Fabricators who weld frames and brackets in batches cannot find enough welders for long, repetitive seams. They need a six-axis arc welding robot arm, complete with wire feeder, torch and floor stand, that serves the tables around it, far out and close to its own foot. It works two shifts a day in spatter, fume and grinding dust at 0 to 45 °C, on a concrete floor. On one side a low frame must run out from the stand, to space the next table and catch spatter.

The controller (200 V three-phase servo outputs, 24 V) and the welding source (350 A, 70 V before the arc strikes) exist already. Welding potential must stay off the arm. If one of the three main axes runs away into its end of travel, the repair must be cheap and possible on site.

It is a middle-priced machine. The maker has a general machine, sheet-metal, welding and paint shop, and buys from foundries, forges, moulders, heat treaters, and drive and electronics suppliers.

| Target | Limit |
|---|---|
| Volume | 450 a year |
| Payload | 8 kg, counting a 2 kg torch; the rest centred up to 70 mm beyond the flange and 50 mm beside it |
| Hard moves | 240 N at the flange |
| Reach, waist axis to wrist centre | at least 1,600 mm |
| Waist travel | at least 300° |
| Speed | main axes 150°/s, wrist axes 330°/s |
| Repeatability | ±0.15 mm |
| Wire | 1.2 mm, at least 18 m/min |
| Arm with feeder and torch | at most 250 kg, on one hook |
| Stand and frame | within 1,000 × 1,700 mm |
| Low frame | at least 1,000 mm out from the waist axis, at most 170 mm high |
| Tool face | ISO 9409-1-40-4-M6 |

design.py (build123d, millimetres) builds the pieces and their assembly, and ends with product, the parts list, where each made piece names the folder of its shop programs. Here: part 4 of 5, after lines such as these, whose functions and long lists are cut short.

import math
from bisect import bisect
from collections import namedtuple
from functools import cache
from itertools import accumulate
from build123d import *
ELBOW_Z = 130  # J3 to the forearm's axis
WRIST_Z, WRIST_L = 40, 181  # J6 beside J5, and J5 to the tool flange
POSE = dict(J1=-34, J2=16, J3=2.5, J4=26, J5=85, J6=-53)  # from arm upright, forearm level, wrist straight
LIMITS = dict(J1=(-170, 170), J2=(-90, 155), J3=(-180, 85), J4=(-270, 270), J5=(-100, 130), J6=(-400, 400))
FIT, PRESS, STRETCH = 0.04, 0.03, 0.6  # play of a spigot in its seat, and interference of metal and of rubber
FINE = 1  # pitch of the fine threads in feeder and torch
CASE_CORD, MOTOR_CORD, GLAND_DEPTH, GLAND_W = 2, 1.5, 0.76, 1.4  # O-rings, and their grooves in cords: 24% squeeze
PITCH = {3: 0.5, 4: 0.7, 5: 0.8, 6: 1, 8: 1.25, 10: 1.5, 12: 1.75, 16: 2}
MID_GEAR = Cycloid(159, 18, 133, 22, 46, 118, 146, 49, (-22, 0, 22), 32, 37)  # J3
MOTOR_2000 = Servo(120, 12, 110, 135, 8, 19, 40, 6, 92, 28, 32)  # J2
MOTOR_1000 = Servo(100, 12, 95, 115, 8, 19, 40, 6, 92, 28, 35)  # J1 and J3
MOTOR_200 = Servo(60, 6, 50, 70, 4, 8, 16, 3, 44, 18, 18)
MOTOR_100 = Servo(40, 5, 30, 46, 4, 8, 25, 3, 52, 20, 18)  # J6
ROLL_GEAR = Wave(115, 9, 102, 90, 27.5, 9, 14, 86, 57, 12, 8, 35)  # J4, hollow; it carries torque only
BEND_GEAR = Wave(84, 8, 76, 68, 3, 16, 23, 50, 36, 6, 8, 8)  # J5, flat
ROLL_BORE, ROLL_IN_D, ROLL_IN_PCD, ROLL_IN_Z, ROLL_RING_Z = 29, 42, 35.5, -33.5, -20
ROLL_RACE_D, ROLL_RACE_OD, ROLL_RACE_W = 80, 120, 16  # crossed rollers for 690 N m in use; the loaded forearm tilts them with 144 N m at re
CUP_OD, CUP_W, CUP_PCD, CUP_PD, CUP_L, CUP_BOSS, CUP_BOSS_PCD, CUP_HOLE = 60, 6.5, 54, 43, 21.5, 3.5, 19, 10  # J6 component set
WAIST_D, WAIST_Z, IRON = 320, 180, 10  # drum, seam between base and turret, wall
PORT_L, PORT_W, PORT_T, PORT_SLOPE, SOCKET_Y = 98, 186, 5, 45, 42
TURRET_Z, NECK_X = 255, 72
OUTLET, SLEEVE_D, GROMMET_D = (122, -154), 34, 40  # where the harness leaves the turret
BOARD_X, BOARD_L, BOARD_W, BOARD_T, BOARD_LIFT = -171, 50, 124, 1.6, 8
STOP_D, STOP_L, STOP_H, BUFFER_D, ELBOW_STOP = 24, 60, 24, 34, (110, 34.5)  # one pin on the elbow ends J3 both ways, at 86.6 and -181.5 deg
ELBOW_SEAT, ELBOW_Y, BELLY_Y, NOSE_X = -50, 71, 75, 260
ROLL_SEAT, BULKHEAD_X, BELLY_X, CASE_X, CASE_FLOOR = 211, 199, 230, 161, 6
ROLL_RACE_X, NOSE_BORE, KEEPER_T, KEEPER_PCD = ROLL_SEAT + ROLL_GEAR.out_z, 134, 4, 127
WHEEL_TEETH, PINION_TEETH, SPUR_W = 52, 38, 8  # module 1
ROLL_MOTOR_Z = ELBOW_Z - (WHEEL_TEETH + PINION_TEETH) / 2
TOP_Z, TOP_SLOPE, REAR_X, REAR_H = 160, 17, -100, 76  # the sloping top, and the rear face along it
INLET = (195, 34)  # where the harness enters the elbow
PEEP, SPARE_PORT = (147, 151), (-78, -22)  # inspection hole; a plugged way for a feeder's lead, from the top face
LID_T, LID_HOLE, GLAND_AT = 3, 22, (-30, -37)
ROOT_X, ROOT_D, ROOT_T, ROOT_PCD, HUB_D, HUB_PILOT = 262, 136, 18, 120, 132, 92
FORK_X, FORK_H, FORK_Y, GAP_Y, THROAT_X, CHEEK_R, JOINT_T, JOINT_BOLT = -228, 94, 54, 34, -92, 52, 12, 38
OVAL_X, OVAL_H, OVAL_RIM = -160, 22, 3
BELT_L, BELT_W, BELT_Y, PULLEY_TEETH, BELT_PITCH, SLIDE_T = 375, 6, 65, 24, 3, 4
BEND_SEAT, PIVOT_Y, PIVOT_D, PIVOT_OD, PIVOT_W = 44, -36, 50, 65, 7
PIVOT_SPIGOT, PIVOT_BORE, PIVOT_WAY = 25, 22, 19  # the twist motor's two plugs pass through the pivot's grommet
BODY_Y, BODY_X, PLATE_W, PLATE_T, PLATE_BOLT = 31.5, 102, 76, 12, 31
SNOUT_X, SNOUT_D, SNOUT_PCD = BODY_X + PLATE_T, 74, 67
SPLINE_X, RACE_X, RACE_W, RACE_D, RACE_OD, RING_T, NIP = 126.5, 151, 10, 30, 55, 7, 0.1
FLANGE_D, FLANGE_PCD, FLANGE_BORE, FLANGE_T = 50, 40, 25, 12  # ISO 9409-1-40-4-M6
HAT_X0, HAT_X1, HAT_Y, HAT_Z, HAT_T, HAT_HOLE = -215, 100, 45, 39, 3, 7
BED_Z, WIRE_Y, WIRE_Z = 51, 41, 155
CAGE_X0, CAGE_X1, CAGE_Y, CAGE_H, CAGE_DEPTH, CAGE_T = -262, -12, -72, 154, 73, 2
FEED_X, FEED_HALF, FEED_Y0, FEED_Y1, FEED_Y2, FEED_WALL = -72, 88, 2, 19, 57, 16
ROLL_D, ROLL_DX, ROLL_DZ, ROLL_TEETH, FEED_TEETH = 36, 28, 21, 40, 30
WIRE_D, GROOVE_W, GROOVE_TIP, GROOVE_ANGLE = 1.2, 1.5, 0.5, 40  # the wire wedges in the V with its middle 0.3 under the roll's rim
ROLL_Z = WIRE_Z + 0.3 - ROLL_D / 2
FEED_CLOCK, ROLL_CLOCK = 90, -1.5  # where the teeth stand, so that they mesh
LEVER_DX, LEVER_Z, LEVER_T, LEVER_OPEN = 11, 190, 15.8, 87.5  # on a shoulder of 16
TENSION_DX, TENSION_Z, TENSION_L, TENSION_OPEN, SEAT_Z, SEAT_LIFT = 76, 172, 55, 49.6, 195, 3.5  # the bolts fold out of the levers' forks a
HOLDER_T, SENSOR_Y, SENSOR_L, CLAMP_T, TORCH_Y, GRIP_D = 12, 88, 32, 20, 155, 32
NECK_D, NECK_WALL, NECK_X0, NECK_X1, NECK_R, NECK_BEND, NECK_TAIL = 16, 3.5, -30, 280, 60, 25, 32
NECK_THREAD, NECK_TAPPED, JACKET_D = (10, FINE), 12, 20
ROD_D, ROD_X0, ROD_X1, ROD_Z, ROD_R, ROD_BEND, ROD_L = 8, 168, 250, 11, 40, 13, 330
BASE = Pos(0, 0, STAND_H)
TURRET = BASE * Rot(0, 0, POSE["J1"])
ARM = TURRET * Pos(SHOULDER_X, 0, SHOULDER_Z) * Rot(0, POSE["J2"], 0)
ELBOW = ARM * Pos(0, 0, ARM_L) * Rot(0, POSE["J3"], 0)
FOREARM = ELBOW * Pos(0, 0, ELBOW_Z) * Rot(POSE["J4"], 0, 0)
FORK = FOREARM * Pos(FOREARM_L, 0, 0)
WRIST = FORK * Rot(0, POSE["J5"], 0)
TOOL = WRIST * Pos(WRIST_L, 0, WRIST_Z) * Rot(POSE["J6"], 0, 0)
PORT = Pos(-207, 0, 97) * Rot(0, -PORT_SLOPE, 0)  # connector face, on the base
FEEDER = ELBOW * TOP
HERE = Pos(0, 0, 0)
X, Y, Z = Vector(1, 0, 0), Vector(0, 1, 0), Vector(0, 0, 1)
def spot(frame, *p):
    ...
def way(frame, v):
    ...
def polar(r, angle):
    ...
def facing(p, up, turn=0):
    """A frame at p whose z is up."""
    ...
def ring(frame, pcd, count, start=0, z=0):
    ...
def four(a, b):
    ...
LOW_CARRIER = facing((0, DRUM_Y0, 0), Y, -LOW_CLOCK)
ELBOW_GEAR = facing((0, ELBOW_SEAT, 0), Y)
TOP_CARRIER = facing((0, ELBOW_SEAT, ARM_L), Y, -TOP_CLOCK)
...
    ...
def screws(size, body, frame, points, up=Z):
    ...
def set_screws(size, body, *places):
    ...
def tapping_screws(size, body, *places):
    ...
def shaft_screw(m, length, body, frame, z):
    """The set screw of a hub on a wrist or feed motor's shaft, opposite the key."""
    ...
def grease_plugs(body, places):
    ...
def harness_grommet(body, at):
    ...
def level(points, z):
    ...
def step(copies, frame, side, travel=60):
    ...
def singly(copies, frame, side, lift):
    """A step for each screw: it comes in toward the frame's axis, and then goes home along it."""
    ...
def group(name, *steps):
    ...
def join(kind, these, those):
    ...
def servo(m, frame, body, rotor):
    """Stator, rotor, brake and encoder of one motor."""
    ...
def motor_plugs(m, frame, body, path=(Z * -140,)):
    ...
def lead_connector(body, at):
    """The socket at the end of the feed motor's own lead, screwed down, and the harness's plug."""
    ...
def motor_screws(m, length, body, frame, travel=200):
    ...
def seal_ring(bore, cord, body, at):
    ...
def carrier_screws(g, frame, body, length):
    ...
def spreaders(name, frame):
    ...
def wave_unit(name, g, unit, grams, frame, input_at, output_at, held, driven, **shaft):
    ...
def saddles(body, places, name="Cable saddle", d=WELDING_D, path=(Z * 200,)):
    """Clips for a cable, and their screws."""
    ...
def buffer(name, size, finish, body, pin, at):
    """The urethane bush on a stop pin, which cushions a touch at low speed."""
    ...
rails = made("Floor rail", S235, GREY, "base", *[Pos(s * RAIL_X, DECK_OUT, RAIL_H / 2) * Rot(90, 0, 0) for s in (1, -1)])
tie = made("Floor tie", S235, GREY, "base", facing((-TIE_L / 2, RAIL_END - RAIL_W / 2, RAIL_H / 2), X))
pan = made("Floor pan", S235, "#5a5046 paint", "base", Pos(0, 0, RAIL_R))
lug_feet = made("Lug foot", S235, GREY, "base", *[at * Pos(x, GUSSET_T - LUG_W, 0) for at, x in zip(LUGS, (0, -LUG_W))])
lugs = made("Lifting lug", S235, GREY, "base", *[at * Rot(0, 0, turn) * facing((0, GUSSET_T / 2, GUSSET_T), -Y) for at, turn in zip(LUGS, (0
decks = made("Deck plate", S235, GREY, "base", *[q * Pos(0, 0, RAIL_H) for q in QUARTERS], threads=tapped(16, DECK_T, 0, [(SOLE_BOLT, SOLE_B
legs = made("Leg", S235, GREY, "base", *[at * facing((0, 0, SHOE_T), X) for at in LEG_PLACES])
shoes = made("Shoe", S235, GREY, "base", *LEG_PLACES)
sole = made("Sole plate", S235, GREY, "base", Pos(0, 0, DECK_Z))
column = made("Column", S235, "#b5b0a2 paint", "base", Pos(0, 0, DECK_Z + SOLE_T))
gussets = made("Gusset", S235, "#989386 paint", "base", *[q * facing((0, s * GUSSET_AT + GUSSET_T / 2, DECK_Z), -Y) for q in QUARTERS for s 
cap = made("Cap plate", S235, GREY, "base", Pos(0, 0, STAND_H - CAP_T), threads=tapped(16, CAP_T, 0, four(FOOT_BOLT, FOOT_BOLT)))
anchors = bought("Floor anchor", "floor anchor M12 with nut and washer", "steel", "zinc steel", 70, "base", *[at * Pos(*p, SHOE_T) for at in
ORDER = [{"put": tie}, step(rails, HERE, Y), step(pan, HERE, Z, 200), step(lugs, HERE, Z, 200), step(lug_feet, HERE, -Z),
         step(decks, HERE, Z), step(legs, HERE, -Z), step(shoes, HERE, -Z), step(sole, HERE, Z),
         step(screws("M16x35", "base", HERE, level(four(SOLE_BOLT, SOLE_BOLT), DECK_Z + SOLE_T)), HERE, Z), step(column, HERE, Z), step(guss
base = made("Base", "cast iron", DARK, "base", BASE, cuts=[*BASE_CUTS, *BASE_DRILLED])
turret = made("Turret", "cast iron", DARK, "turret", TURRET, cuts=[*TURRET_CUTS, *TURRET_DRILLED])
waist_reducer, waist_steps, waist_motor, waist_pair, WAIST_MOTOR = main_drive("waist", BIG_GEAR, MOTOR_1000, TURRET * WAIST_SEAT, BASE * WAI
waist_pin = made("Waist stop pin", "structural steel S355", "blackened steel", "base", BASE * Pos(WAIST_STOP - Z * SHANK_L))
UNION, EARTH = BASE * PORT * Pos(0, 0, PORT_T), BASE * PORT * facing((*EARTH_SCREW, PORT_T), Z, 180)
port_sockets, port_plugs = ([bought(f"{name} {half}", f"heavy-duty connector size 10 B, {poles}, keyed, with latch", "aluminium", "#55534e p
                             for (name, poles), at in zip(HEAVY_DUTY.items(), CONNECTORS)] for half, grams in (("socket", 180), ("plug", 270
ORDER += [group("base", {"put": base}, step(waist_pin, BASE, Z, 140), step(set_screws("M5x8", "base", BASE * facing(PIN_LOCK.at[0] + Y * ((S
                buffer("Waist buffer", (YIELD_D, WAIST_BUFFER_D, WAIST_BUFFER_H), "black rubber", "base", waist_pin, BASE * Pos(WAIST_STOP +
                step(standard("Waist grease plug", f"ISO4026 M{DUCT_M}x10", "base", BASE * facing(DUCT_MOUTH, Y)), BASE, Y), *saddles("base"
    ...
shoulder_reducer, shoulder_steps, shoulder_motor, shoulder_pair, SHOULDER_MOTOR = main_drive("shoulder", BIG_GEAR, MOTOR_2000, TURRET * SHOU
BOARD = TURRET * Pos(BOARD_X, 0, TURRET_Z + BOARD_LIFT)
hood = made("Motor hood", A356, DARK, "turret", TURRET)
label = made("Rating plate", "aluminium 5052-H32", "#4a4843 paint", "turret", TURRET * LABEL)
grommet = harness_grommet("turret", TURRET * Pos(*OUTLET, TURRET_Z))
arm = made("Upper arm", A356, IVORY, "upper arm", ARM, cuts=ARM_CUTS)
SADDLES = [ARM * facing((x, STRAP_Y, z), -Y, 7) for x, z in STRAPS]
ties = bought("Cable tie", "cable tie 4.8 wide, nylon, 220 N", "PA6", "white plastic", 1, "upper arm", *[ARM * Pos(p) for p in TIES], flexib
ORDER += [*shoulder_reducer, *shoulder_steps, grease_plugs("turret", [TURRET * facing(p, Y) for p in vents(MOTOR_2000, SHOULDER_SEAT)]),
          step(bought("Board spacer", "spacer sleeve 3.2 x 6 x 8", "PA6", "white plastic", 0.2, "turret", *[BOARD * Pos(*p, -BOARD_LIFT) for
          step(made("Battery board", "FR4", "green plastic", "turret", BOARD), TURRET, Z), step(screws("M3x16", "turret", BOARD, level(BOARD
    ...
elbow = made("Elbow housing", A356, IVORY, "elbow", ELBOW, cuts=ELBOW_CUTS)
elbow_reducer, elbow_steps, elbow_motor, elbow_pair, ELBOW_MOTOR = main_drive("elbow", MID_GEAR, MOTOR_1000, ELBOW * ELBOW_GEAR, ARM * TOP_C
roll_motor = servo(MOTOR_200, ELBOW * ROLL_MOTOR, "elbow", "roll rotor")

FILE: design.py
roll_unit = wave_unit("Roll", ROLL_GEAR, "strain wave reducer, hollow, size 25, 50 to 1, 39 N m, bore 29, housed, without output bearing", (1050, 380, 170), ELBOW * ROLL_HOUSING, ELBOW * ROLL_UNIT, FOREARM * ALONG * Pos(0, 0, ROLL_SEAT),
                      "elbow", "forearm", threads=tapped(3, ROLL_IN_Z, ROLL_IN_Z + 4.5, ring(HERE, ROLL_IN_PCD, 6)))
WHEEL, HUB = ELBOW * ROLL_UNIT * Pos(0, 0, ROLL_IN_Z + 2 - SPUR_W), FOREARM * ALONG * Pos(0, 0, HUB_X)
PINION = ELBOW * ROLL_MOTOR * Pos(0, 0, 19) * Rot(180, 0, 0)
wheel = made("Roll wheel", "alloy steel 42CrMo4", "bright steel", "roll input", WHEEL)
roll_pinion = made("Roll pinion", "alloy steel 42CrMo4", "bright steel", "roll rotor", PINION, cuts=ROLL_PINION.cuts)
hub = made("Roll hub", AL, "aluminium", "forearm", HUB, cuts=ROLL_HUB.cuts)
liner = made("Cable liner", "steel C45", "blackened steel", "forearm", FOREARM * ALONG * Pos(0, 0, LINER_X))
peep = bought("Inspection plug", "rubber blanking plug 30 x 6", "rubber", "#a9a79f rubber", 5, "elbow", ELBOW * facing((PEEP[0], 8 - ELBOW_Y, PEEP[1]), -Y))
spare = bought("Blanking grommet", f"rubber blanking grommet {LID_HOLE}", "rubber", "black rubber", 6, "elbow", ELBOW * SPARE)
inlet = harness_grommet("elbow", ELBOW * facing((INLET[0], -BELLY_Y, INLET[1]), -Y))
ROLL_RACE = "crossed roller bearing 80 x 120 x 16, split outer ring, 42.1 kN, sealed"
roll_rings = [*bought("Roll bearing outer ring", ROLL_RACE, "bearing steel", "ground steel", 402, "elbow", ELBOW * KEEPER * Pos(0, 0, -ROLL_RACE_W)),
              *bought("Roll bearing inner ring", ROLL_RACE, "bearing steel", "ground steel", 298, "forearm", HUB * Pos(0, 0, HUB_SPIGOT))]
gear_case = made("Roll gear case", AL, "aluminium", "elbow", ELBOW, cuts=CASE_CUTS)
liner_seal = bought("Liner seal", "rotary shaft seal 28 x 35 x 4, nbr", "rubber NBR", "black rubber", 3, "elbow", ELBOW * facing((CASE_X + CASE_FLOOR, 0, ELBOW_Z), -X))
join("press", liner_seal + liner, gear_case + hub)
ELBOW_PIN = ELBOW * facing((ELBOW_STOP[0], -BELLY_Y, ELBOW_STOP[1]), -Y)
elbow_pin = made("Stop pin", "alloy steel 42CrMo4", "blackened steel", "elbow", ELBOW_PIN * Pos(0, 0, STOP_H - STOP_L))
join("press", peep + spare + inlet + elbow_pin, elbow)
ORDER += [group("roll motor", {"put": roll_motor}, step(roll_pinion, ELBOW, X), shaft_screw(4, 5, "roll rotor", PINION, ROLL_PINION.cuts[0].at[0].Z)),
          group("roll gear case", {"put": gear_case}, step(liner_seal, ELBOW, X), grease_plugs("elbow", [ELBOW * CASE_VENT]),
                step(bought("Grease nipple", "grease nipple M6, DIN 71412 C, 90 degrees", "steel", "zinc steel", 8, "elbow", ELBOW * NIPPLE, threads=tapped(6, 0, -5.5, [(0, 0)], male=True)), ELBOW, -X),  # behind the inspection plug
                step(seal_ring(MOTOR_200.pilot, MOTOR_CORD, "elbow", ELBOW * ROLL_MOTOR * Pos(0, 0, GLAND_DEPTH * MOTOR_CORD / 2)), ELBOW, -X),
                step(["@roll motor"], ELBOW, -X), motor_screws(MOTOR_200, 12, "elbow", ELBOW * ROLL_MOTOR), *motor_plugs(MOTOR_200, ELBOW * ROLL_MOTOR, "elbow")),
          group("roll reducer", {"put": roll_unit}, step(seal_ring(ROLL_GEAR.body - 3, CASE_CORD, "elbow", ELBOW * ROLL_UNIT * Pos(0, 0, ROLL_RING_Z)), ELBOW, -X),
                step(wheel, ELBOW, -X), step(screws("M3x10", "roll input", WHEEL, ring(HERE, ROLL_IN_PCD, 6), -Z), ELBOW, -X)),
          group("elbow", {"put": elbow}, step(elbow_pin, ELBOW_PIN, Z), buffer("Arm buffer", (STOP_D, BUFFER_D, STOP_H), "#cfcabd rubber", "elbow", elbow_pin, ELBOW_PIN),
                grease_plugs("elbow", [ELBOW * facing(p, -Y) for p in CLAMP_HOLES]), *elbow_reducer, *elbow_steps, grease_plugs("elbow", [ELBOW * facing(p, Y) for p in vents(MOTOR_1000, ELBOW_GEAR)]),
                step(made("Motor collar", AL, IVORY, "elbow", ELBOW * MOTOR_CUP), ELBOW, Y, 120),
                step(screws("M4x35", "elbow", ELBOW * MOTOR_CUP, ring(HERE, COLLAR_PCD, 4, 45, COLLAR_L)), ELBOW, Y),
                {"put": ["@roll gear case"], "path": [way(ELBOW, X * -25), way(ELBOW, Vector(-12, 0, 7)), way(FEEDER, Z * 200)]}, step(["@roll reducer"], ELBOW, X, 100),
                step(screws("M4x30", "elbow", ELBOW * Pos(ROLL_GEAR.flange, 0, 0), CASE_SCREWS, X) + screws("M4x20", "elbow", ELBOW * Pos(ROLL_GEAR.flange, 0, 0), ROLL_SCREWS, X), ELBOW, X),
                step(roll_rings, ELBOW, X), step(made("Roll bearing ring", "steel C45", "blackened steel", "elbow", ELBOW * KEEPER), ELBOW, X),
                step(screws("M3x12", "elbow", ELBOW * KEEPER * Pos(0, 0, KEEPER_T), KEEPER_SCREWS), ELBOW, X),
                group("roll hub", {"put": hub}, step(liner, ELBOW, X, 120)), step(["@roll hub"], ELBOW, X, 120), step(screws("M4x35", "forearm", HUB, HUB_SCREWS), ELBOW, X), step(peep + inlet, ELBOW, -Y), step(spare, ELBOW, Y)),
          step(["@elbow"], ARM, Y, 120), spreaders("Elbow screw plate", TOP_CARRIER), carrier_screws(MID_GEAR, ARM * TOP_CARRIER, "upper arm", 35),
          grease_plugs("upper arm", [ARM * facing(grease_way(f), -Y) for f in (LOW_CARRIER, TOP_CARRIER)])]

# J6: motor, strain wave set and crossed roller bearing in line.
AXIS6, SPIN6 = WRIST * TWIST, TOOL * ALONG * Pos(0, 0, -WRIST_L)
CUP_SET, RACE = "strain wave reducer, cup component set 17, 50 to 1, 16 N m, keyed hub", "crossed roller bearing 30 x 55 x 10, split outer ring, 8.36 kN"
GENERATOR = AXIS6 * Pos(0, 0, SPLINE_X - CUP_W) * Rot(0, 0, 90)
twist_motor = servo(MOTOR_100, WRIST * TWIST_MOTOR, "wrist", "twist rotor")
generator = bought("Twist wave generator", CUP_SET, "bearing steel", "bright steel", 45, "twist rotor", GENERATOR, threads=hub_thread(GENERATOR_SCREW))
flexspline = bought("Twist flexspline", CUP_SET, "alloy steel", "bright steel", 30, "flange", SPIN6 * Pos(0, 0, SPLINE_X - CUP_W))
retainer = made("Bearing ring", AL, "black paint", "wrist", AXIS6 * Pos(0, 0, RACE_X + RACE_W))
seal = bought("Flange seal", "rotary shaft seal 40 x 52 x 5, nbr", "rubber NBR", "black rubber", 8, "wrist", AXIS6 * Pos(0, 0, RACE_X + RACE_W + 2))
flange = made("Tool flange", "steel C45", "blackened steel", "flange", SPIN6 * Pos(0, 0, FLANGE_X), cuts=TOOL_FLANGE.cuts)
flange_rings = [*bought("Flange bearing outer ring", RACE, "bearing steel", "ground steel", 71, "wrist", AXIS6 * Pos(0, 0, RACE_X)),
                *bought("Flange bearing inner ring", RACE, "bearing steel", "ground steel", 49, "flange", SPIN6 * Pos(0, 0, RACE_X))]
tool_pin = standard("Tool dowel", "ISO2338 6x12", "flange", TOOL * facing((-6, FLANGE_PCD / 2, 0), X))
join("press", seal + flange_rings[1:] + tool_pin, retainer + flange + flange)
ORDER += [group("twist motor", {"put": made("Twist motor plate", AL, IVORY, "wrist", AXIS6 * Pos(0, 0, BODY_X), cuts=PLATE_CUTS)}, step(twist_motor, AXIS6, -Z),
                motor_screws(MOTOR_100, 12, "wrist", WRIST * TWIST_MOTOR), step(generator, AXIS6, Z), shaft_screw(3, 5, "twist rotor", GENERATOR, GENERATOR_SCREW)),
          group("tool flange", {"put": flange}, step(tool_pin, AXIS6, Z)),
          group("twist drive", {"put": made("Wrist nose", AL, "black paint", "wrist", AXIS6 * Pos(0, 0, SNOUT_X), cuts=SNOUT.cuts)},
                step(flange_rings, AXIS6, Z), step(retainer, AXIS6, Z), step(screws("M3x10", "wrist", AXIS6, ring(HERE, RING_PCD, 8, 0, RACE_X + RACE_W + RING_T - 3)), AXIS6, Z), step(seal, AXIS6, Z), step(["@tool flange"], AXIS6, Z),
                step(made("Race washer", "steel C45", "blackened steel", "flange", SPIN6 * Pos(0, 0, RACE_X - 3)), AXIS6, -Z), step(flexspline, AXIS6, -Z),
                step(screws("M5x16", "flange", SPIN6, ring(HERE, CUP_BOSS_PCD, 6, 0, SPLINE_X + CUP_L - CUP_BOSS), -Z), AXIS6, -Z),
                step(bought("Twist circular spline", CUP_SET, "cast iron", "grey steel", 75, "wrist", AXIS6 * Pos(0, 0, SPLINE_X - CUP_W)), AXIS6, -Z),
                step(screws("M3x12", "wrist", AXIS6, ring(HERE, CUP_PCD, 12, 0, SPLINE_X - CUP_W), -Z), AXIS6, -Z),
                step(["@twist motor"], AXIS6, -Z), step(screws("M3x16", "wrist", AXIS6, ring(HERE, SNOUT_PCD, 8, 22.5, BODY_X + 4), -Z), AXIS6, -Z), *motor_plugs(MOTOR_100, WRIST * TWIST_MOTOR, "wrist", (Z * -15, X * -80)))]

# J5: motor across the fork, belt under the far cover, reducer in that cheek, hollow pivot in the near one.
bend_motor = servo(MOTOR_200, FORK * BEND_MOTOR, "forearm", "bend rotor")
bend_unit = wave_unit("Bend", BEND_GEAR, "strain wave reducer, flat unit, size 20, 80 to 1, 24 N m, with crossed roller bearing", (400, 238, 12), FORK * BEND_UNIT, FORK * BEND_UNIT, WRIST * BEND_UNIT, "forearm", "wrist")
PULLEY, RING65 = "timing pulley HTD 3M, 24 teeth, 6 mm belt, keyed bore 8", "sealed ball bearing 6810, 50 x 65 x 7"
PULLEYS = {"bend input": FORK * facing((0, BELT_Y, 0), -Y), "bend rotor": FORK * BEND_MOTOR * Pos(0, 0, BELT_Y - FORK_Y)}
pulleys = [bought("Bend pulley", PULLEY, "aluminium", "aluminium", 9, body, at, threads=hub_thread(0))[0] for body, at in PULLEYS.items()]
pulley_screws = [shaft_screw(3, 5, body, at, 0) for body, at in PULLEYS.items()]
belt = bought("Bend belt", f"timing belt round-tooth 3 mm, {BELT_W} wide, endless, {BELT_L} long", "rubber", "black rubber", 5, "forearm", FORK * facing((0, BELT_Y, 0), -Y), flexible=True)
pins = standard("Dowel", "ISO2338 5x12", "forearm", *[FORK * facing((FORK_X - 6, *p), X) for p in JOINT_PINS], FOREARM * facing((ROOT_X - 6, *ROOT_PIN), X))  # all dowels are m6 in H7 and drawn at their nominal size
fork = made("Fork", A356, IVORY, "forearm", FORK, cuts=FORK_CUTS)
wrist = made("Wrist body", A356, IVORY, "wrist", WRIST, cuts=WRIST_CUTS)
plate_pins = standard("Dowel", "ISO2338 5x12", "wrist", *[AXIS6 * Pos(*p, BODY_X - 6) for p in PLATE_PINS])
join("press", pins + plate_pins, fork + fork + hub + wrist + wrist)
pivot = made("Wrist pivot", "steel C45", "blackened steel", "wrist", WRIST * PIVOT * Pos(0, 0, -3))
pivot_rings = [*bought("Pivot bearing outer ring", RING65, "bearing steel", "ground steel", 28, "forearm", FORK * facing((0, PIVOT_Y, 0), -Y)),
               *bought("Pivot bearing inner ring", RING65, "bearing steel", "ground steel", 24, "wrist", WRIST * facing((0, PIVOT_Y, 0), -Y))]
pivot_bush = bought("Pivot grommet", f"rubber cable bush {PIVOT_WAY} x {PIVOT_BORE} x 16", "rubber", "black rubber", 2, "wrist", WRIST * PIVOT * Pos(0, 0, -3))
join("press", pivot_rings[:1] + pivot_bush, fork + pivot)
COVERS = [FORK, FORK * Rot(180, 0, 0)]

ORDER += [group("bend motor", {"put": made("Bend motor plate", S235, "zinc steel", "forearm", FORK * facing((0, FORK_Y + SLIDE_T, 0), -Y), threads=tapped(4, SLIDE_T, 0, SLIDE_TAPS))},
                step(bend_motor, FORK, -Y), motor_screws(MOTOR_200, 10, "forearm", FORK * BEND_MOTOR)),
          group("wrist", {"put": fork}, step(wrist, FORK, X, 150), step(bend_unit, FORK, Y),
                step(screws("M3x16", "forearm", FORK * BEND_UNIT, ring(HERE, BEND_GEAR.pcd, 12), -Z), FORK, Y),
                step(screws("M4x12", "wrist", WRIST * PIVOT, ring(HERE, BEND_GEAR.out_pcd, 6, 0, -BODY_Y - SCREW_Y)), FORK, -Y, 110),
                step(pivot_rings, FORK, -Y), step(pivot, FORK, -Y), step(pivot_bush, FORK, -Y),
                step(screws("M4x20", "wrist", WRIST * PIVOT, ring(HERE, BEND_GEAR.out_pcd, 3, 30, PIVOT_L - 3)), FORK, -Y),
                step(set_screws("M5x8", "wrist", WRIST * facing(WRIST_TAPS[0] - Y * 1.5, -Y)), FORK, -Y), step(plate_pins, WRIST, X), step(["@twist drive"], WRIST, X, 120), step(screws("M4x20", "wrist", AXIS6, level(PLATE_SCREWS, SNOUT_X)), WRIST, X),
                step(["@bend motor"], FORK, Y, 120), step(screws("M4x12", "forearm", FORK, [Vector(x, FORK_Y + SLIDE_T, z) for x, z in SLIDE_SCREWS], Y), FORK, Y),
                *motor_plugs(MOTOR_200, FORK * BEND_MOTOR, "forearm"), *saddles("forearm", [FORK * CHEEK_CLIP], "Lead saddle", CHEEK_CLIP_D),
                step(pulleys[1:], FORK, Y), pulley_screws[1], step(pulleys[:1], FORK, Y),
                {"put": belt, "in_place": "wound"}, pulley_screws[0],  # the belt is endless: it is hooked over the motor's pulley, and slides on together with the reducer's
                *[s for at in COVERS for s in (step(made("Oval cover", A356, IVORY, "forearm", at), at, Y),
                                               step(screws("M4x10", "forearm", at, [Vector(x, FORK_Y + OVAL_RIM - 0.5, z) for x, z in OVAL_SCREWS], Y), at, Y))],
                step(pins[:2], FORK, -X)),
          step(pins[2:], FOREARM, X), step(made("Forearm tube", A356, IVORY, "forearm", FOREARM), FOREARM, X),
          *singly(screws("M6x30", "forearm", FOREARM * ALONG, level(ROOT_SCREWS, ROOT_X + ROOT_T)), FOREARM, X, 60),
          step(["@wrist"], FORK, X), *singly(screws("M6x25", "forearm", FORK * ALONG, level(four(JOINT_BOLT, JOINT_BOLT), FORK_X - JOINT_T), -Z), FORK, -X, 40)]

# Wire feeder: one pinion turns two grooved rolls, and two sprung levers press the wire into them.
REAR, CAGE = FEEDER * facing((REAR_X - LID_T, 0, 0), X), FEEDER * facing((CAGE_X1, CAGE_Y, BED_Z), Y, 180)
LEVERS = [FEEDER * Pos(FEED_X, LEVER_Y, 0) * Rot(0, 0, turn) for turn in (180, 0)]
WIRE_WAY = [FEEDER * facing((FEED_X, WIRE_Y, WIRE_Z), X * s) for s in SIDES]  # from the feeder's middle to the rear and to the front
GUIDES = [at * Pos(0, 0, FEED_HALF + POWER_T * (s > 0) - GUIDE_SEAT) * Rot(0, 0, turn) for at, s, turn in zip(WIRE_WAY, SIDES, (-90, PLUG_TURN))]
POWER_LUG, GAS_BARB = FEEDER * OUTLET_FACE, GUIDES[1] * facing(*GAS_TAP.at, X)
TERMINAL, STAY_SADDLE = POWER_LUG * facing((POWER_BOLT, 0, POWER_T), Z, POWER_TURN), FEEDER * STAY * facing((STAY_NUT[0], 0, STAY_NUT[1]), -Y, -110)
PANEL = CAGE * Pos(0, 0, CAGE_T)
BOLTS, ENDS = [at * Pos(TENSION_DX, 0, TENSION_Z) for at in LEVERS], ("rear", "front")
SEATS = [at * Pos(TENSION_DX, 0, SEAT_Z) for at in LEVERS]
IDLERS = [FEEDER * facing((FEED_X + s * ROLL_DX, FEED_Y1 + LEVER_T, IDLER_Z), Y) for s in SIDES]
SHIELDS = [FEEDER * Pos(FEED_X + s * SHIELD_X, FEED_Y1 + LEVER_T, LEVER_Z) for s in SIDES]
ROD_AT = FEEDER * Pos(ROD_X0, WIRE_Y, ROD_Z) * Rot(90, 0, 0)
COLLAR, FEED_SLEEVE = ROD_AT * bend_end(*ROD) * Rot(0, 0, -ROD_BEND) * Rot(-90, 0, 0), GUIDES[1] * Pos(0, 0, GUIDE_TAIL - FEED_SOCKET[1]) * Rot(0, 0, 120)
FEED_UNIT = "flat DC gear motor 24 V 80 W, 240 rpm, with encoder"
FEED_GEAR = FEEDER * FEED_MOTOR * Pos(0, 0, FEED_GEAR_Y - FEED_Y0) * Rot(0, 0, FEED_CLOCK)
rear = made("Rear cover", "aluminium 5052-H32", IVORY, "elbow", REAR)
boot = bought("Feeder boot", "rubber cable boot 20 x 28", "rubber", "black rubber", 35, "elbow", REAR * facing((*GLAND_AT, 0), -Z))
feeder = made("Feeder body", LAMINATE, "#3a3a3c plastic", "elbow", FEEDER, cuts=FEED_CUTS)
feed_motor = [*bought("Feed motor", FEED_UNIT, "steel", "black paint", 1500, "elbow", FEEDER * FEED_MOTOR, threads=tapped(5, 0, -10, FEED_MOTOR_SCREWS)),
              *bought("Feed motor shaft", FEED_UNIT, "steel", "bright steel", 100, "feed pinion", FEEDER * FEED_MOTOR * Rot(0, 0, FEED_CLOCK))]
feed_pinion = made("Feed pinion", LAMINATE, "#3b2f22 plastic", "feed pinion", FEED_GEAR, cuts=FEED_PINION.cuts)
ROLLS = {name: FEEDER * facing((FEED_X + s * ROLL_DX, FEED_GEAR_Y, ROLL_Z), Y, s * ROLL_CLOCK) for name, s in zip(("rear roll", "front roll"), SIDES)}
AXLES = [FEEDER * facing(p, Y) for p in INSERTS[:2]]
rolls = [made("Feed roll", "alloy steel 42CrMo4", "blackened steel", name, at)[0] for name, at in ROLLS.items()]
bushes = [bought("Roll bush", "sintered bronze bush 10 x 14 x 10", "sintered bronze", "bronze", 5, name, at, at * Pos(0, 0, ROLL_L - ROLL_BUSH[2])) for name, at in ROLLS.items()]
guides = made("Wire guide", BRASS, "brass", "elbow", *GUIDES, cuts=WIRE_GUIDE.cuts)
power_lug = made("Power lug", BRASS, "brass", "elbow", POWER_LUG, cuts=POWER_CUTS)
conduit_boot = bought("Conduit boot", "rubber boot 24 to 9, 76 long", "rubber", "black rubber", 14, "elbow", GUIDES[0] * Pos(0, 0, GUIDE_SEAT + 1))
feeder_pins = standard("Feeder dowel", "ISO2338 5x24", "elbow", *[FEEDER * facing(p - Y * 42, Y) for p in HINGES], FEEDER * facing((FEED_X, FEED_Y1 - 14, REST_Z), Y))
FERRULE = ("Ferrule", "copper crimp ferrule 16 x 21 x 18", "copper", "copper", 23)  # the braid or sheath that it squeezes belongs to the cable
ferrules = bought(*FERRULE, "elbow", *[at * Pos(0, 0, GUIDE_TAIL + 1) for at in GUIDES])
lid, bracket = made("Elbow lid", "aluminium 5052-H32", IVORY, "elbow", FEEDER), made("Feeder bracket", S235, OLIVE, "elbow", FEEDER)
lid_grommet = bought("Lid grommet", f"rubber grommet 16 x {LID_HOLE}", "rubber", "black rubber", 3, "elbow", FEEDER * Pos(0, 0, LID_T))
bed_nuts = standard("Clinch nut M5", "CLINCH M5", "elbow", *[FEEDER * facing((*p, HAT_Z - HAT_T), -Z) for p in BED_SCREWS])
cage = made("Feeder cage", "steel DC01", OLIVE, "elbow", CAGE)
nuts = standard("Clinch nut M4", "CLINCH M4", "elbow", *[FEEDER * Pos(*p, BED_Z + CAGE_T) for p in CAGE_SCREWS])
stay, stay_nut = made("Cable stay", S235, OLIVE, "elbow", FEEDER * STAY), standard("Clinch nut M5", "CLINCH M5", "elbow", FEEDER * STAY * facing((STAY_NUT[0], STAY_T, STAY_NUT[1]), Y))
rod = made("Support rod", "spring steel", "black paint", "elbow", ROD_AT)
collar, feed_sleeve = made("Cable collar", "rubber CR", "#4b4642 rubber", "elbow", COLLAR), made("Feeder sleeve", "rubber CR", RED, "elbow", FEED_SLEEVE)
for these, those in ((boot, rear), (nuts, cage), (stay_nut, stay), (feeder_pins, feeder), (conduit_boot, guides[:1]), (lid_grommet, lid), (bed_nuts, bracket), (feed_sleeve, guides[1:]), (bushes[0], rolls[:1]), (bushes[1], rolls[1:])):
    join("press", these, those)
join("crimp", ferrules, guides)
join("clamp", guides[1:], power_lug)
join("glue", collar, rod)


def shoulder_screws(length, body, *places):
    return step(bought(f"Shoulder screw 10x{length}", f"shoulder screw 10 x {length}, M8, ISO 7379, 12.9", "steel", "black steel", round(0.6 * (length + 21)), body, *places,
                       threads=tapped(8, 0, -13, [(0, 0)], male=True)), FEEDER, Y)


def shims(body, *places):
    return step(bought("Shim ring", "shim ring 10 x 16 x 1", "steel", "bright steel", 1, body, *places), FEEDER, Y)


def pressure_arm(k):
    """A lever with its roll, and the folding bolt with its seat, spring and knob."""
    end, seat, idler, shield = ENDS[k], SEATS[k], IDLERS[k], SHIELDS[k]
    rings = [bought(name, "sealed ball bearing 6200, 10 x 30 x 9", "bearing steel", "ground steel", grams, f"{end} {body}", idler * Pos(0, 0, 1))[0]
             for name, grams, body in (("Pressure roll", 20, "pressure roll"), ("Pressure roll inner ring", 12, "lever"))]
    return [step(bought("Tension stud", f"swing bolt DIN 444 M5 x {TENSION_L}", "steel", "zinc steel", 12, f"{end} bolt", BOLTS[k], threads=tapped(5, TENSION_L, TENSION_L - 20, [(0, 0)], male=True)), FEEDER, Z),
            step([feeder_pins[k]], FEEDER, Y), step(made("Pressure lever", LAMINATE, "#3b2f22 plastic", f"{end} lever", LEVERS[k], cuts=LEVER_CUTS), FEEDER, Z, 90),
            shoulder_screws(16, "elbow", FEEDER * facing(INSERTS[2 + k], Y)), shims(f"{end} lever", idler), step(rings, FEEDER, Y), shoulder_screws(10, f"{end} lever", idler),
            step(made("Roll shield", "PC", "clear", f"{end} lever", shield), FEEDER, Y),
            step(screws("M4x10", f"{end} lever", shield, [Vector(x, SHIELD_T, z) for x, z in SHIELD_SCREWS], Y), FEEDER, Y),
            step(made("Spring seat", BRASS, "brass", f"{end} seat", seat), FEEDER, Z),
            step(made("Pressure spring", "spring steel", "bright steel", f"{end} seat", seat * Pos(0, 0, SEAT_T)), FEEDER, Z),
            step(made("Tension knob", LAMINATE, "black plastic", f"{end} knob", seat * Pos(0, 0, SEAT_T + SPRING_L), cuts=KNOB.cuts), FEEDER, Z)]


ORDER += [step(rear, FEEDER, -X), step(screws("M4x10", "elbow", REAR, level(REAR_SCREWS, 0), -Z), FEEDER, -X), step(boot, FEEDER, -X),
          step(lid, FEEDER, Z), step(screws("M6x12", "elbow", FEEDER, level(LID_SCREWS, LID_T)), FEEDER, Z), step(lid_grommet, FEEDER, Z),
          group("bracket", {"put": bracket}, step(bed_nuts, FEEDER, -Z)), step(["@bracket"], FEEDER, Z),
          step(screws("M6x16", "elbow", FEEDER, level(HAT_SCREWS, LID_T + HAT_T)), FEEDER, Z),
          step(made("Rod block", AL, "black paint", "elbow", FEEDER, cuts=BLOCK_CUTS), FEEDER, Z), step(screws("M5x30", "elbow", FEEDER, level(BLOCK_SCREWS, BLOCK_Z)), FEEDER, Z),
          step(rod, FEEDER, X), step(set_screws("M5x8", "elbow", *[FEEDER * Pos(*p, ROD_Z + ROD_D / 2 + 8) for p in ROD_SCREWS]), FEEDER, Z), step(collar, ROD_AT * bend_end(*ROD), X),
          *[group(name, {"put": [roll]}, step(pair[:1], FEEDER, -Y), step(pair[1:], FEEDER, Y)) for name, roll, pair in zip(ROLLS, rolls, bushes)],
          group("feeder", {"put": feeder}, step(made("Guide post", BRASS, "brass", "elbow", FEEDER * facing((FEED_X, FEED_Y1, WIRE_Z), Y), cuts=GUIDE_POST.cuts), FEEDER, Y),
                step(screws("M4x16", "elbow", FEEDER, [POST_SCREW], -Y), FEEDER, -Y),
                step(bought("Threaded insert", "self-cutting threaded insert M8 x 12, steel", "steel", "zinc steel", 5, "elbow", *[FEEDER * facing(p, -Y) for p in INSERTS],
                            threads=tapped(8, 0, 12, [(0, 0)]) + tapped(INSERT_D, 0, 12, [(0, 0)], True, -1.5)), FEEDER, Y),
                step(feed_motor, FEEDER, -Y), step(screws("M5x25", "elbow", FEEDER * FEED_MOTOR, level(FEED_MOTOR_SCREWS, BACK_T)), FEEDER, Y),
                step(power_lug, FEEDER, X), step(screws("M5x20", "elbow", POWER_LUG, level(POWER_SCREWS, POWER_T - 5.5)), FEEDER, X),
                step(screws("M6x25", "elbow", POWER_LUG, [POWER_PINCH - X * POWER_SUNK], X), FEEDER, Y),
                step(bought("Welding terminal", "bare ring terminal 70 mm2, M10, angled 45 degrees", "copper", "bright steel", 28, "elbow", TERMINAL), FEEDER, X), step(screws("M10x16", "elbow", TERMINAL, [Z * 3.5]), FEEDER, X),
                step(made("Terminal cover", "PA12", "black plastic", "elbow", POWER_LUG), FEEDER, X), step(screws("M4x12", "elbow", POWER_LUG, level([COVER_SCREW], 3)), FEEDER, X),
                step(guides[:1], FEEDER, -X), step(set_screws("M5x8", "elbow", FEEDER * facing((INLET_SCREW.X, WIRE_Y + (GUIDE_D - FIT) / 2 + 8, WIRE_Z), Y)), FEEDER, Y), step(guides[1:], FEEDER, X),
                step(bought("Gas barb", "nylon hose tail M5 for a hose of 4 mm, with ear clamp", "PA6", "black plastic", 1, "elbow", GAS_BARB, threads=tapped(5, 0, -6, [(0, 0)], male=True)), GAS_BARB, Z),
                step(feed_pinion, FEEDER, Y), shaft_screw(4, 5, "feed pinion", FEED_GEAR, FEED_PINION.cuts[0].at[0].Z),
                shims("elbow", *AXLES), *[step([f"@{name}"], FEEDER, Y) for name in ROLLS], shoulder_screws(30, "elbow", *AXLES), *pressure_arm(0), *pressure_arm(1), step(feeder_pins[2:], FEEDER, Y),
                *[s for at, guide, ferrule in zip(WIRE_WAY, GUIDES, ferrules) for s in (
                    step(bought("Liner nipple", "brass nipple of a wire liner, with gas seal, 5.9 x 2 x 72", "brass", "brass", 13, "elbow", at * Pos(0, 0, NIPPLE_X)), at, Z, 140),
                    step(set_screws("M4x8", "elbow", guide * facing((0, GUIDE_BORE / 2 - 0.05 + 8, LINER_TAP.at[0].Z), Y)), guide, Y), step([ferrule], at, Z))],
                step(conduit_boot, FEEDER, -X),
                group("bed", {"put": made("Feeder insulator", LAMINATE, "#3b2f22 plastic", "elbow", FEEDER, cuts=BED_CUTS)},
                      step(bought("Gas valve", "solenoid gas valve 2/2, closed at rest, 24 V 5 W", "brass", "#6b6453 paint", 150, "elbow", FEEDER * Pos(*VALVE, BED_Z)), FEEDER, Z),
                      step(screws("M4x12", "elbow", FEEDER, level(VALVE_SCREWS, BED_Z + 3)), FEEDER, Z, 80)),
                step(["@bed"], FEEDER, -Z, 80), step(screws("M5x16", "elbow", FEEDER, level(STAND_SCREWS, HAT_Z + SUNK), -Z), FEEDER, -Z),
                group("cage", {"put": cage}, {"put": nuts, "path": [way(FEEDER, Z * 20), way(FEEDER, Y * 90)]},
                      step(made("Feeder socket plate", S235, "zinc steel", "elbow", PANEL, cuts=PANEL_TAPS), FEEDER, Y, 90),
                      step(standard("Pan screw M4x6", "ISO7045 M4x6", "elbow", *[CAGE * facing((*p, 0), -Z) for p in PANEL_SCREWS]), FEEDER, -Y), *lead_connector("elbow", PANEL * PANEL_SOCKET)),
                {"put": ["@cage"], "path": [way(FEEDER, Y * -120)]}, step(screws("M4x16", "elbow", FEEDER, level(CAGE_SCREWS, HAT_Z), -Z), FEEDER, -Z)),
          step(["@feeder"], FEEDER, Z), step(screws("M5x20", "elbow", FEEDER, level(BED_SCREWS, BED_Z)), FEEDER, Z, 250),
          group("cable stay", {"put": stay}, step(stay_nut, FEEDER * STAY, Y)), step(["@cable stay"], FEEDER, Z), step(screws("M4x12", "elbow", FEEDER * STAY, level(STAY_HOLES, STAY_T)), FEEDER, Z, 80),
          *saddles("elbow", [STAY_SADDLE], "Harness saddle", BOOT_D), step(feed_sleeve, FEEDER, X),
          *[step(tapping_screws("2.2x4.5", "elbow", FEED_SLEEVE * at), FEED_SLEEVE * at, Z) for at in SLEEVE_SCREWS],
          step(made("Feeder guard", "PC", "clear", "elbow", FEEDER * facing((0, FEED_Y2 + GUARD_T, 0), -Y)), FEEDER, Y),
          step(screws("M4x10", "elbow", FEEDER, [Vector(x, FEED_Y2 + GUARD_T, z) for x, z in GUARD_SCREWS], Y), FEEDER, Y)]

# Torch, on a holder with a shock sensor.
NECK_AT, GRIP_AT = TOOL * Pos(NECK_X0, TORCH_Y, 0) * Rot(180, 0, 0), TOOL * facing((GRIP_X0, TORCH_Y, 0), X)
TIP, TORCH_SLEEVE = NECK_AT * bend_end(*NECK) * ALONG, GRIP_AT * Pos(0, 0, 15) * Rot(180, 0, 0)
clamp = made("Torch clamp", AL, "black paint", "flange", TOOL, cuts=CLAMP_CUTS)
grip = made("Torch insulator", LAMINATE, "black plastic", "flange", GRIP_AT)
tip_holder = made("Tip holder", BRASS, "brass", "flange", TIP * Pos(0, 0, -10), cuts=TIP_HOLDER.cuts, threads=fine(TIP_THREADS))
nozzle_bush = bought("Nozzle bush", "nozzle insulator of a 350 A MAG torch, ceramic with brass threads M12 x 1 and M18 x 1", "ceramic", "brass", 22, "flange", TIP * Pos(0, 0, 3), threads=fine(BUSH_THREADS))
nozzle = made("Gas nozzle", "copper", "chrome", "flange", TIP * Pos(0, 0, 13), threads=fine(NOZZLE_THREADS))
neck = made("Torch neck", "copper", "copper", "flange", NECK_AT, threads=[{"male": False, "d": NECK_THREAD[0], "pitch": FINE, "from": bend_end(*NECK).position, "to": spot(bend_end(*NECK), X * -NECK_TAPPED)},
                                                                          {"male": True, "d": NECK_D, "pitch": FINE, "from": X * 0, "to": X * NECK_THREADED}])
jacket = bought("Neck jacket", "insulating sleeve, silicone on glass braid, 15.4 x 20, 260 C, 4 kV", "silicone", "black rubber", 36, "flange", NECK_AT * Pos(GRIP_X0 + GRIP_L - NECK_X0, 0, 0))
SOCKET_AT = TOOL * facing((NECK_X0 - COUPLING_FLOOR, TORCH_Y, 0), X)
coupling = made("Torch coupling", BRASS, "brass", "flange", SOCKET_AT, threads=fine([Fine(False, NECK_D, COUPLING_L, COUPLING_FLOOR + COUPLING_RELIEF)]))
lock_nut = bought("Neck lock nut", f"brass lock nut M{NECK_D} x {FINE}, {COUPLING_FLATS} across flats", "brass", "brass", 11, "flange", SOCKET_AT * Pos(0, 0, COUPLING_L), threads=fine([Fine(False, NECK_D, 0, LOCK_NUT_T)]))
neck_ferrule = bought(*FERRULE, "flange", SOCKET_AT * Pos(0, 0, 1))
*neck_pins, key_pin = standard("Torch dowel", "ISO2338 4x12", "flange", *[TOOL * facing((NECK_PIN_X, TORCH_Y, s * (NECK_D / 2 - NECK_WALL)), Z * s) for s in SIDES], GRIP_AT * Pos(-TORCH_KEY, 0, GRIP_SEAT - 6))
torch_sleeve = made("Torch sleeve", "rubber CR", RED, "flange", TORCH_SLEEVE)
for kind, these, those in (("clamp", grip, clamp), ("crimp", neck_ferrule, coupling), ("press", torch_sleeve, grip),
                           ("glue", neck, grip), ("press", neck_pins + jacket, neck), ("press", [key_pin], clamp)):
    join(kind, these, those)
ORDER += [group("torch holder", {"put": made("Torch holder", AL, "black paint", "flange", TOOL)},
                step(bought("Shock sensor", "torch shock sensor 24 V, break contact", "aluminium", "black rubber", 220, "flange", TOOL * SENSOR,
                            threads=tapped(5, 0, 11, ring(HERE, SENSOR_PCD, 4, 45)) + tapped(5, SENSOR_L, SENSOR_L - 11, ring(HERE, SENSOR_PCD, 4, 45))), TOOL, X),
                step(screws("M5x25", "flange", TOOL * SENSOR, ring(HERE, SENSOR_PCD, 4, 45, -HOLDER_T - 4), -Z), TOOL, -X),
                step(clamp, TOOL, X), step(screws("M5x30", "flange", TOOL * SENSOR, ring(HERE, SENSOR_PCD, 4, 45, SENSOR_L + CLAMP_T)), TOOL, X)),
          step(["@torch holder"], TOOL, X), step(screws("M6x12", "flange", TOOL * ALONG, ring(HERE, FLANGE_PCD, 4, 45, HOLDER_T - 6)), TOOL, X),
          group("neck", {"put": neck}, {"put": jacket, "along": neck[0]}, step(grip, TOOL, -X, 150), *[step([pin], TOOL, Z * s) for pin, s in zip(neck_pins, SIDES)]),
          step([key_pin], TOOL, X), step(["@neck"], TOOL, X, 120), step(screws("M6x40", "flange", TOOL, [Vector(*PINCH, 26)]), TOOL, Z),
          group("torch coupling", {"put": coupling}, step(neck_ferrule, TOOL, -X), step(seal_ring(round(NECK_BORE), MOTOR_CORD, "flange", SOCKET_AT * Pos(0, 0, COUPLING_FLOOR - GLAND_DEPTH * MOTOR_CORD / 2)), TOOL, X)),
          step(lock_nut, TOOL, -X, 30), step(["@torch coupling"], TOOL, -X, 30),
          {"put": torch_sleeve, "path": [way(TOOL, X * -70), way(TOOL, Y * 150)]},
          step(tip_holder, TIP, Z), step(bought("Contact tip", "contact tip M6 x 29 for 1.2 mm wire", "copper", "copper", 9, "flange", TIP * Pos(0, 0, 34), threads=tapped(6, 0, -7, [(0, 0)], male=True)), TIP, Z),
          step(nozzle_bush, TIP, Z, 80), step(nozzle, TIP, Z, 80)]

# ---------------------------------------------------------------- cables
EARTH_CORE = "green and yellow plastic"


def on(body, frame, *stops):
    """Points of a cable's way on one link; a stop is a point, or a point and the direction there."""
    return [(body, spot(frame, s[0]), way(frame, Vector(s[1]))) if len(s) == 2 else (body, spot(frame, s), None) for s in stops]


def cable(d, stops, finish="black rubber"):
    points = [s[1] for s in stops]
    runs = [(b - a).normalized() for a, b in zip(points, points[1:])]
    return {"d": d, "finish": finish, "through": [[body, p, (a + b if heading is None else heading).normalized()] for (body, p, heading), a, b in zip(stops, runs[:1] + runs, runs + runs[-1:])]}


def earthed(lead):
    """A power lead, and the earth core that lies in it."""
    return lead, {**lead, "d": 2, "finish": EARTH_CORE}


# One harness runs unbroken from the base's sockets to the plug of each motor and encoder; these are its leads' diameters.
POWER_LEADS = {"J1": 7, "J2": 7, "J2 twin": 7, "J3": 7, "J4": 6, "J5": 6, "J6": 5}  # flexing cable with ETFE cores of 1.25, 0.5 and 0.3 mm2, earth and a pair for the brake; J2 has two in parallel
LEADS = {**POWER_LEADS, **{f"{name} encoder": 5 for name in LIMITS}, "battery": 4, "feed": 7, "valve": 4, "sensor": 4, "gas": 6}


def packed(names):
    """Where each lead lies in a round bundle: the thickest first, each as near the middle as there is room."""
    grid, places = sorted(((u / 4, v / 4) for u in range(-64, 65) for v in range(-64, 65)), key=lambda p: math.hypot(*p)), {}
    for name in sorted(names, key=LEADS.get, reverse=True):
        places[name] = next(p for p in grid if all(math.dist(p, q) >= (LEADS[name] + LEADS[other]) / 2 for other, q in places.items()))
    return places

def bundle(names, stops):
    """The stops of each lead, side by side along one way."""
    through, places = cable(0, stops)["through"], packed(names)
    ways, last = {name: [] for name in names}, through[0][2]
    across = Z.cross(last).normalized()
    for body, p, heading in through:
        across, last = across - (last + heading) * (across.dot(heading) / (1 + last.dot(heading))), heading
        for name, (u, v) in places.items():
            ways[name].append((body, p + across * u + heading.cross(across) * v, heading))
    return ways


def round_waist(angle, z, sense=-1):
    return (*polar(LOOP_R, angle), z), (*polar(sense, angle + 90), 0)


def at_plug(body, frame, m, heading=Z):
    """Where a power lead enters its plug, from behind or through an angled hood."""
    size = power_plug(m)
    return on(body, frame, (sockets(m)[0] - Z * size[2] / 2 - heading * abs(heading.dot(Vector(size))) / 2, heading))


def at_encoder(body, frame, m):
    return on(body, frame, (sockets(m)[1] - Vector(ENCODER_PLUG[0] / 2, 0, 8), X))


def rolling_bend(turn):
    """A stop so many degrees round the loop's bend."""
    up, on = polar(1, turn)
    angle = LOOP_END + math.degrees(LOOP_BEND * on / LOOP_R)
    return (*polar(LOOP_R, angle), LOOP_LOW + LOOP_BEND * (1 - up)), (*polar(up, angle + 90), on)


# Round the floor of the base, back under the turret and up into it, in a greased sleeve: the loop rolls as the waist turns, and no lead bends under 7.5 diameters.
# It is renewed in place, through the connector port and the window under the hood
LOOP_LOW, LOOP_HIGH, LOOP_END = FLOOR_Z + LOOP_D / 2 + 1, WAIST_Z - LOOP_D / 2 - 1, 330 + POSE["J1"] / 2
LOOP_BEND = (LOOP_HIGH - LOOP_LOW) / 2
WAIST_WAY = (on("base", BASE * BASE_CLIP, (clip_eye(LOOP_D), -Y)) + on("base", BASE, *[round_waist(a, LOOP_LOW, 1) for a in (230, 265)], *[rolling_bend(45 * k) for k in range(5)])
             + on("turret", TURRET, *[round_waist(a, LOOP_HIGH) for a in (300, 256, 211)], ((RISER_X - 2, 2, 191), (0, 4, 3))) + on("turret", TURRET * TURRET_CLIP, (clip_eye(LOOP_D), Y)))
WAIST_LOOP = bundle(LEADS, WAIST_WAY + on("turret", TURRET, *[round_waist(a, 222) for a in (100, 60)]))
ARM_WAY = (on("turret", TURRET, ((*OUTLET, TURRET_Z - 10), Z), ((*OUTLET, TURRET_Z + 20), Z))
           + on("upper arm", ARM, (-8, -184, -50), (-38, -163, 50), (-56, -144, 115), (-74, -127, 180), (TIES[0], (0, 1, 8)), (TIES[1], (0, -1, 6)), (-82, -125, 444), (-56, -148, 494), (12, -196, 523), (112, -202, 543))
           + on("elbow", ELBOW, (182, -168, -21), ((INLET[0], -BELLY_Y - 4, INLET[1]), Y), ((INLET[0], -58, INLET[1]), Y)))
ARM_RUN = bundle([name for name in LEADS if not name.startswith(("J1", "J2", "battery"))], on("turret", TURRET, ((121, 0, 222), -Y), ((OUTLET[0], OUTLET[1] + 36, 220), -Y), ((*OUTLET, TURRET_Z), Z)) + ARM_WAY[1:])


def lead(name, *rest):
    """From its socket in the base along the harness."""
    side = -1 if name in POWER_LEADS else 0 if name == "gas" else 1
    start = on("base", BASE * PORT, ((0, side * SOCKET_Y, PORT_T - 14), -Z)) + on("base", BASE, (-152, side * 18 + 6, 58))
    run = cable(LEADS[name], start + WAIST_LOOP[name][:-4 if name.startswith(("J1", "battery")) else None] + ARM_RUN.get(name, []) + sum(rest, []))
    return earthed(run) if name in POWER_LEADS else [run]


def past_roll_motor(k):
    return on("elbow", ELBOW, (176 - k, 5, 28), (130 - k, 46, 52 - k), (92 - k, 46, 102 - k))


def to_wrist(y, z):
    """Through the roll reducer's liner, and free to twist along the forearm."""
    return past_roll_motor(y / 2 + z) + on("elbow", ELBOW, (100, 20 + y, ELBOW_Z + z), ((135, y, ELBOW_Z + z), X), ((ROOT_X + 20, y, ELBOW_Z + z), X)) + on("forearm", FORK, ((FORK_X - 20, y, z), X))


def through_pivot(s):
    """Out of the fork's window, through the clip on its cheek, and by a slack coil that takes J5's turn into the pivot; s is the lead's side."""
    eye, r = spot(CHEEK_CLIP, clip_eye(CHEEK_CLIP_D)), 38 + s
    return on("forearm", FORK, (-208, -18, s), (-184, -40, s + 4), (-160, -53, s + 8), ((-125, -60, eye.Z + s), X), (eye + Z * s, X), ((-30, -61, 24 + s), (4, 0, 3)), ((4, -62, r - 1), X),
              ((r + 2, -65, 0), -Z), ((22, -68, 16 - r), -X), ((5 - 0.7 * s, -64, -9 - 0.7 * s), (-3, 4, 5)), ((-s, -44, 0), Y))


def to_floor(d, side, *start):
    return cable(d, on("base", BASE * PORT, *start) + on("base", HERE, (-350 - 44 * side, side * 44, 480), (-354 - 46 * side, side * 42, 310), (-425 - 25 * side, side * 30, 150), (-560, side * 30, 30), (-950, side * 40, d / 2)))


def from_lid(y, *rest):
    """Up through the elbow's lid, and out at the front of the feeder's bracket."""
    return past_roll_motor(14 + y)[:2] + on("elbow", ELBOW, (66, 36, 92 + y), (30, 12, 112 + y)) + on("elbow", FEEDER, ((0, y, -8), Z), ((0, y, 6), Z), ((22, 1.5 * y, 24), X), ((HAT_X1 - 14, 4.5 * y, 18), X), *rest)


FEEDER_WAY = on("elbow", FEEDER, ((REAR_X + 6, *GLAND_AT), -X), ((REAR_X - 68, *GLAND_AT), -X), (-290, -30, -18), (-362, -15, 45), (-325, 14, 104), (-250, 18, 126))
TERMINAL_BARREL = TERMINAL * terminal_neck(TERMINAL_W, TERMINAL_BEND) * Pos(0, 0, 7.5)
WELDING_END = on("elbow", FEEDER, ((112, -160, 94), (3, 6, 1))) + on("elbow", STAY_SADDLE, (clip_eye(BOOT_D), -Y)) + on("elbow", TERMINAL_BARREL, (X * (TERMINAL_L - TERMINAL_W), -X))
TORCH_RUN = (on("elbow", GUIDES[1], (Z * GUIDE_L, Z)) + on("elbow", FEED_SLEEVE, (Z * FEED_SLEEVE_L, Z)) + on("elbow", COLLAR, ((-36, 0, COLLAR_Z), X), ((36, 0, COLLAR_Z), X))
             + on("elbow", ELBOW, (640, 45, 492), (797, 60, 531), (930, 80, 521), (1004, 95, 452)) + on("forearm", ELBOW, (1001, 95, 375), (944, 95, 286), (892, 93, 208))
             + on("flange", TORCH_SLEEVE, (Z * (TORCH_SLEEVE_L + 40), -Z)) + on("flange", SOCKET_AT, (Z * 0, Z)))
NECK_RUN = [stop for angle in (0, NECK_BEND) for stop in on("flange", NECK_AT * bend_end(*NECK[:2], angle, 0), ((0, 0, 0), X))]
CABLES = [
    *[to_floor(d, side, ((-68, side * SOCKET_Y, 58 + PORT_T), -X)) for d, side in zip((22, 20), SIDES)],  # power and signals from the controller
    to_floor(6, 0.4, (Z * (PORT_T + 14), Z), ((-30, 0, 44), -X), (-80, 4, 46)),  # gas from the regulator
    cable(7, on("base", EARTH, ((20, 0, 3.75), X)) + on("base", HERE, (-254, 112, 566), (-205, 195, 490), (-160, 270, 320), (-150, 390, 170), (-190, 480, 24), (-330, 760, 4)), EARTH_CORE),  # earth
    cable(LOOP_D, WAIST_WAY), cable(SLEEVE_D, ARM_WAY), cable(20, FEEDER_WAY),  # sleeves
    *lead("J1", on("turret", TURRET, (RISER_X, -22, 188), ((RISER_X + 6, 0, 240), Z)), at_plug("turret", WAIST_MOTOR, MOTOR_1000, X)),
    *lead("J1 encoder", on("turret", TURRET, (RISER_X, -30, 192), ((RISER_X - 2, -10, 250), Z), (-100, -20, 355)), at_encoder("turret", WAIST_MOTOR, MOTOR_1000)),
    *lead("battery", on("turret", TURRET, (RISER_X - 9, -22, 188), ((RISER_X - 9, 0, 255), Z), (-145, 22, 305)), on("turret", BOARD, ((*BOARD_PLUG, BOARD_T + 6), -Z))),  # bridged to the encoders' leads at the signal socket
    *[run for name, y in (("J2", 58), ("J2 twin", 50)) for run in lead(name, on("turret", TURRET, (100, y + 14, 240), (112, y, 290), (118, y + 2, 352)), at_plug("turret", SHOULDER_MOTOR, MOTOR_2000, Y))],
    *lead("J2 encoder", on("turret", TURRET, (100, 82, 238), (110, 78, 290), (116, 76, 360), (124, 84, 404), (120, 118, 412), (124, 152, 408)), at_encoder("turret", SHOULDER_MOTOR, MOTOR_2000)),
    *lead("J3", on("elbow", ELBOW, (178, -5, 22), (128, 36, 16)), at_plug("elbow", ELBOW_MOTOR, MOTOR_1000, X)),
    *lead("J3 encoder", on("elbow", ELBOW, (178, -8, 14), (120, 22, -12), (74, 34, -21), (62, 62, -22), (66, 125, -21)), at_encoder("elbow", ELBOW_MOTOR, MOTOR_1000)),
    *lead("J4", on("elbow", ELBOW, (170, -20, 32), (104, -18, 42), (80, -24, 63), ((102, -36, ROLL_MOTOR_Z), X)), at_plug("elbow", ELBOW * ROLL_MOTOR, MOTOR_200)),
    *lead("J4 encoder", on("elbow", ELBOW, (170, -14, 26), (100, -12, 38), (72, -23, 62), (76, -50, 86)), at_encoder("elbow", ELBOW * ROLL_MOTOR, MOTOR_200)),
    *lead("J5", to_wrist(3.5, 3.5), on("forearm", FORK, (-206, -2, 2)), at_plug("forearm", FORK * BEND_MOTOR, MOTOR_200)), *lead("J5 encoder", to_wrist(3.5, -3.5), at_encoder("forearm", FORK * BEND_MOTOR, MOTOR_200)),
    *lead("J6", to_wrist(-3.5, 3.5), through_pivot(2.5), on("wrist", WRIST, ((0, -22, -2.5), Y), (12, -3, 6), ((38, 0, 15), X)), at_plug("wrist", WRIST * TWIST_MOTOR, MOTOR_100)),
    *lead("J6 encoder", to_wrist(-3.5, -3.5), through_pivot(-2.5), on("wrist", WRIST, ((2, -26, 2.5), Y)), at_encoder("wrist", WRIST * TWIST_MOTOR, MOTOR_100)),
    *lead("feed", past_roll_motor(26)[:2], on("elbow", ELBOW, (62, 30, 84), (10, -4, 114)), FEEDER_WAY, on("elbow", FEEDER, (-222, -20, 152), (-219, -52, 152)), on("elbow", PANEL * PANEL_SOCKET, (Z * -SMALL_PLUG[2], Z))),
    cable(7, on("elbow", PANEL * PANEL_SOCKET, (Z * SMALL_PLUG[2], Z)) + on("elbow", FEEDER, (-190, -54, 68), ((-128, -38, 112), X))),  # the feed motor's own lead
    *lead("valve", from_lid(0, (116, 12, 48), (102, 50, 86), ((VALVE[0] + 11, VALVE[1], 95), -X))),
    *lead("gas", from_lid(5, (114, 46, 30), (98, 84, 54), (62, 84, 65), ((VALVE[0], VALVE[1] + 24, BED_Z + 14), -Y))),
    cable(7, on("elbow", FEEDER, ((VALVE[0] + 24, VALVE[1], BED_Z + 14), X), (130, 38, 68), (174, 18, 78), (150, 0, 108), (108, 0, 142), (92, 2, 184), (112, 26, 208), (116, 62, 203), (98, 90, 162), (58, 94, 128))
          + on("elbow", GAS_BARB, (Z * 16, -Z))),  # gas from the valve
    cable(WELDING_D, on("base", HERE, (-980, 100, 13), (-760, 0, 110), (-590, -130, 185), (-470, -175, 195), (-321, -260, 286), (-212, -260, 422), (-105, -260, 567)) + on("turret", TURRET, (95, -216, 225))
          + on("upper arm", ARM, (-50, -198, -30)) + [s for at in SADDLES for s in on("upper arm", at, (clip_eye(WELDING_D), Y))] + on("upper arm", ARM, (-150, -190, 575))
          + on("elbow", FEEDER, (-145, -208, -75), (-38, -214, -2), ((50, -212, 58), (8, 1, 5))) + WELDING_END, "#b5471c plastic"),  # welding current; its slack span stands outside the upper arm
    cable(BOOT_D, WELDING_END + on("elbow", TERMINAL_BARREL, (X * 30, -X))),
    cable(9, on("elbow", GUIDES[0], (Z * GUIDE_L, Z), (Z * (GUIDE_L + 24), Z)) + on("elbow", FEEDER, (-320, WIRE_Y, 143), (-460, 35, 112))
          + on("base", HERE, (-115, 60, 1752), (-215, 20, 1593), (-279, -40, 1307), (-262, -110, 1000), (-222, -160, 748), (-238, -180, 427), (-385, -210, 196), (-560, -240, 45), (-800, -300, 6))),  # wire conduit from the drum
    cable(TORCH_CABLE_D, TORCH_RUN),  # torch cable: current in its braid, and gas round the liner
    cable(38, on("elbow", COLLAR, ((-96, 0, COLLAR_Z + 9), (4, 0, -1)), ((-36, 0, COLLAR_Z), X))),  # its guard sleeve at the collar
    cable(3.2, on("elbow", WIRE_WAY[1], (Z * (NIPPLE_X + NIPPLE_L), Z)) + TORCH_RUN + NECK_RUN + on("flange", TIP, (Z * 27, Z)), "bright steel"),  # liner
    cable(WIRE_D, on("elbow", GUIDES[0], (Z * GUIDE_L, -Z)) + on("elbow", FEEDER, *[((FEED_X + s * ROLL_DX, WIRE_Y, WIRE_Z), X) for s in SIDES]) + TORCH_RUN + NECK_RUN + on("flange", TIP, (Z * 68, Z)), "copper"),  # welding wire
    cable(4, on("flange", TOOL, ((HOLDER_T + 7, SENSOR_Y, 26), Z), (10, SENSOR_Y + 25, 48), (-10, TORCH_Y + 10, 42), ((-18, TORCH_Y + 28, 13), -Z))),  # shock sensor; from hump to hump its two cores lie in the sleeves and the torch cable
    *lead("sensor", from_lid(-5, (108, -44, 24), (70, -62, 32), (16, -64, 60), (-4, -50, 100), (-4, -52, 150), (-2, -36, 186), (22, -18, 205), (67, 15, 219), (106, 38, 214), ((124, WIRE_Y, WIRE_Z + 36), -Z)))]


def axis(name, on, moves, frame, direction):
    ends = {"range": [end - POSE[name] for end in LIMITS[name]]} if name in LIMITS else {}
    return {"name": name, "type": "hinge", "on": on, "moves": moves, "at": frame.position, "axis": way(frame, direction), **ends}


def pressure_joints(k):
    """To open the feeder, the bolt is pushed outward: its seat rides up over the lever's lip, and the lever can be lifted."""
    end, n, up, at = ENDS[k], k + 1, way(FEEDER, Z), SEATS[k].position
    lever, bolt, seat, knob = (f"{end} {name}" for name in ("lever", "bolt", "seat", "knob"))
    return [{**axis(lever, "elbow", lever, LEVERS[k] * Pos(LEVER_DX, 0, LEVER_Z), -Y), "range": [-1, LEVER_OPEN], "after": {seat: SEAT_LIFT, bolt: TENSION_OPEN}, "holds_by": "hand"},
            axis(f"{end} pressure roll", lever, f"{end} pressure roll", IDLERS[k], Z),
            {**axis(bolt, "elbow", bolt, BOLTS[k], Y), "range": [0, TENSION_OPEN], "after": {seat: SEAT_LIFT}, "holds_by": [f"Spring seat-{n}", f"Pressure lever-{n}"]},
            {"name": seat, "type": "slide", "on": bolt, "moves": seat, "at": at, "axis": up, "range": [0, SEAT_LIFT]},
            {"name": knob, "type": "screw", "on": bolt, "moves": knob, "at": at, "axis": up, "pitch": PITCH[5], "range": [-360 * SEAT_LIFT / PITCH[5], 16 * 360], "comes_out": True}]


def drive(joint, motor, rated, peak, speed):
    return {"joint": joint, "by": motor[:2], "rated": rated, "peak": peak, "speed": speed, "brake": True}


if __name__ == "__main__":
    assembly = Compound(children=[
        *[at * make_floor_rail() for at in PLACES["Floor rail"]],  # Floor rail
        *[at * make_floor_tie() for at in PLACES["Floor tie"]],  # Floor tie
        *[at * make_floor_pan() for at in PLACES["Floor pan"]],  # Floor pan
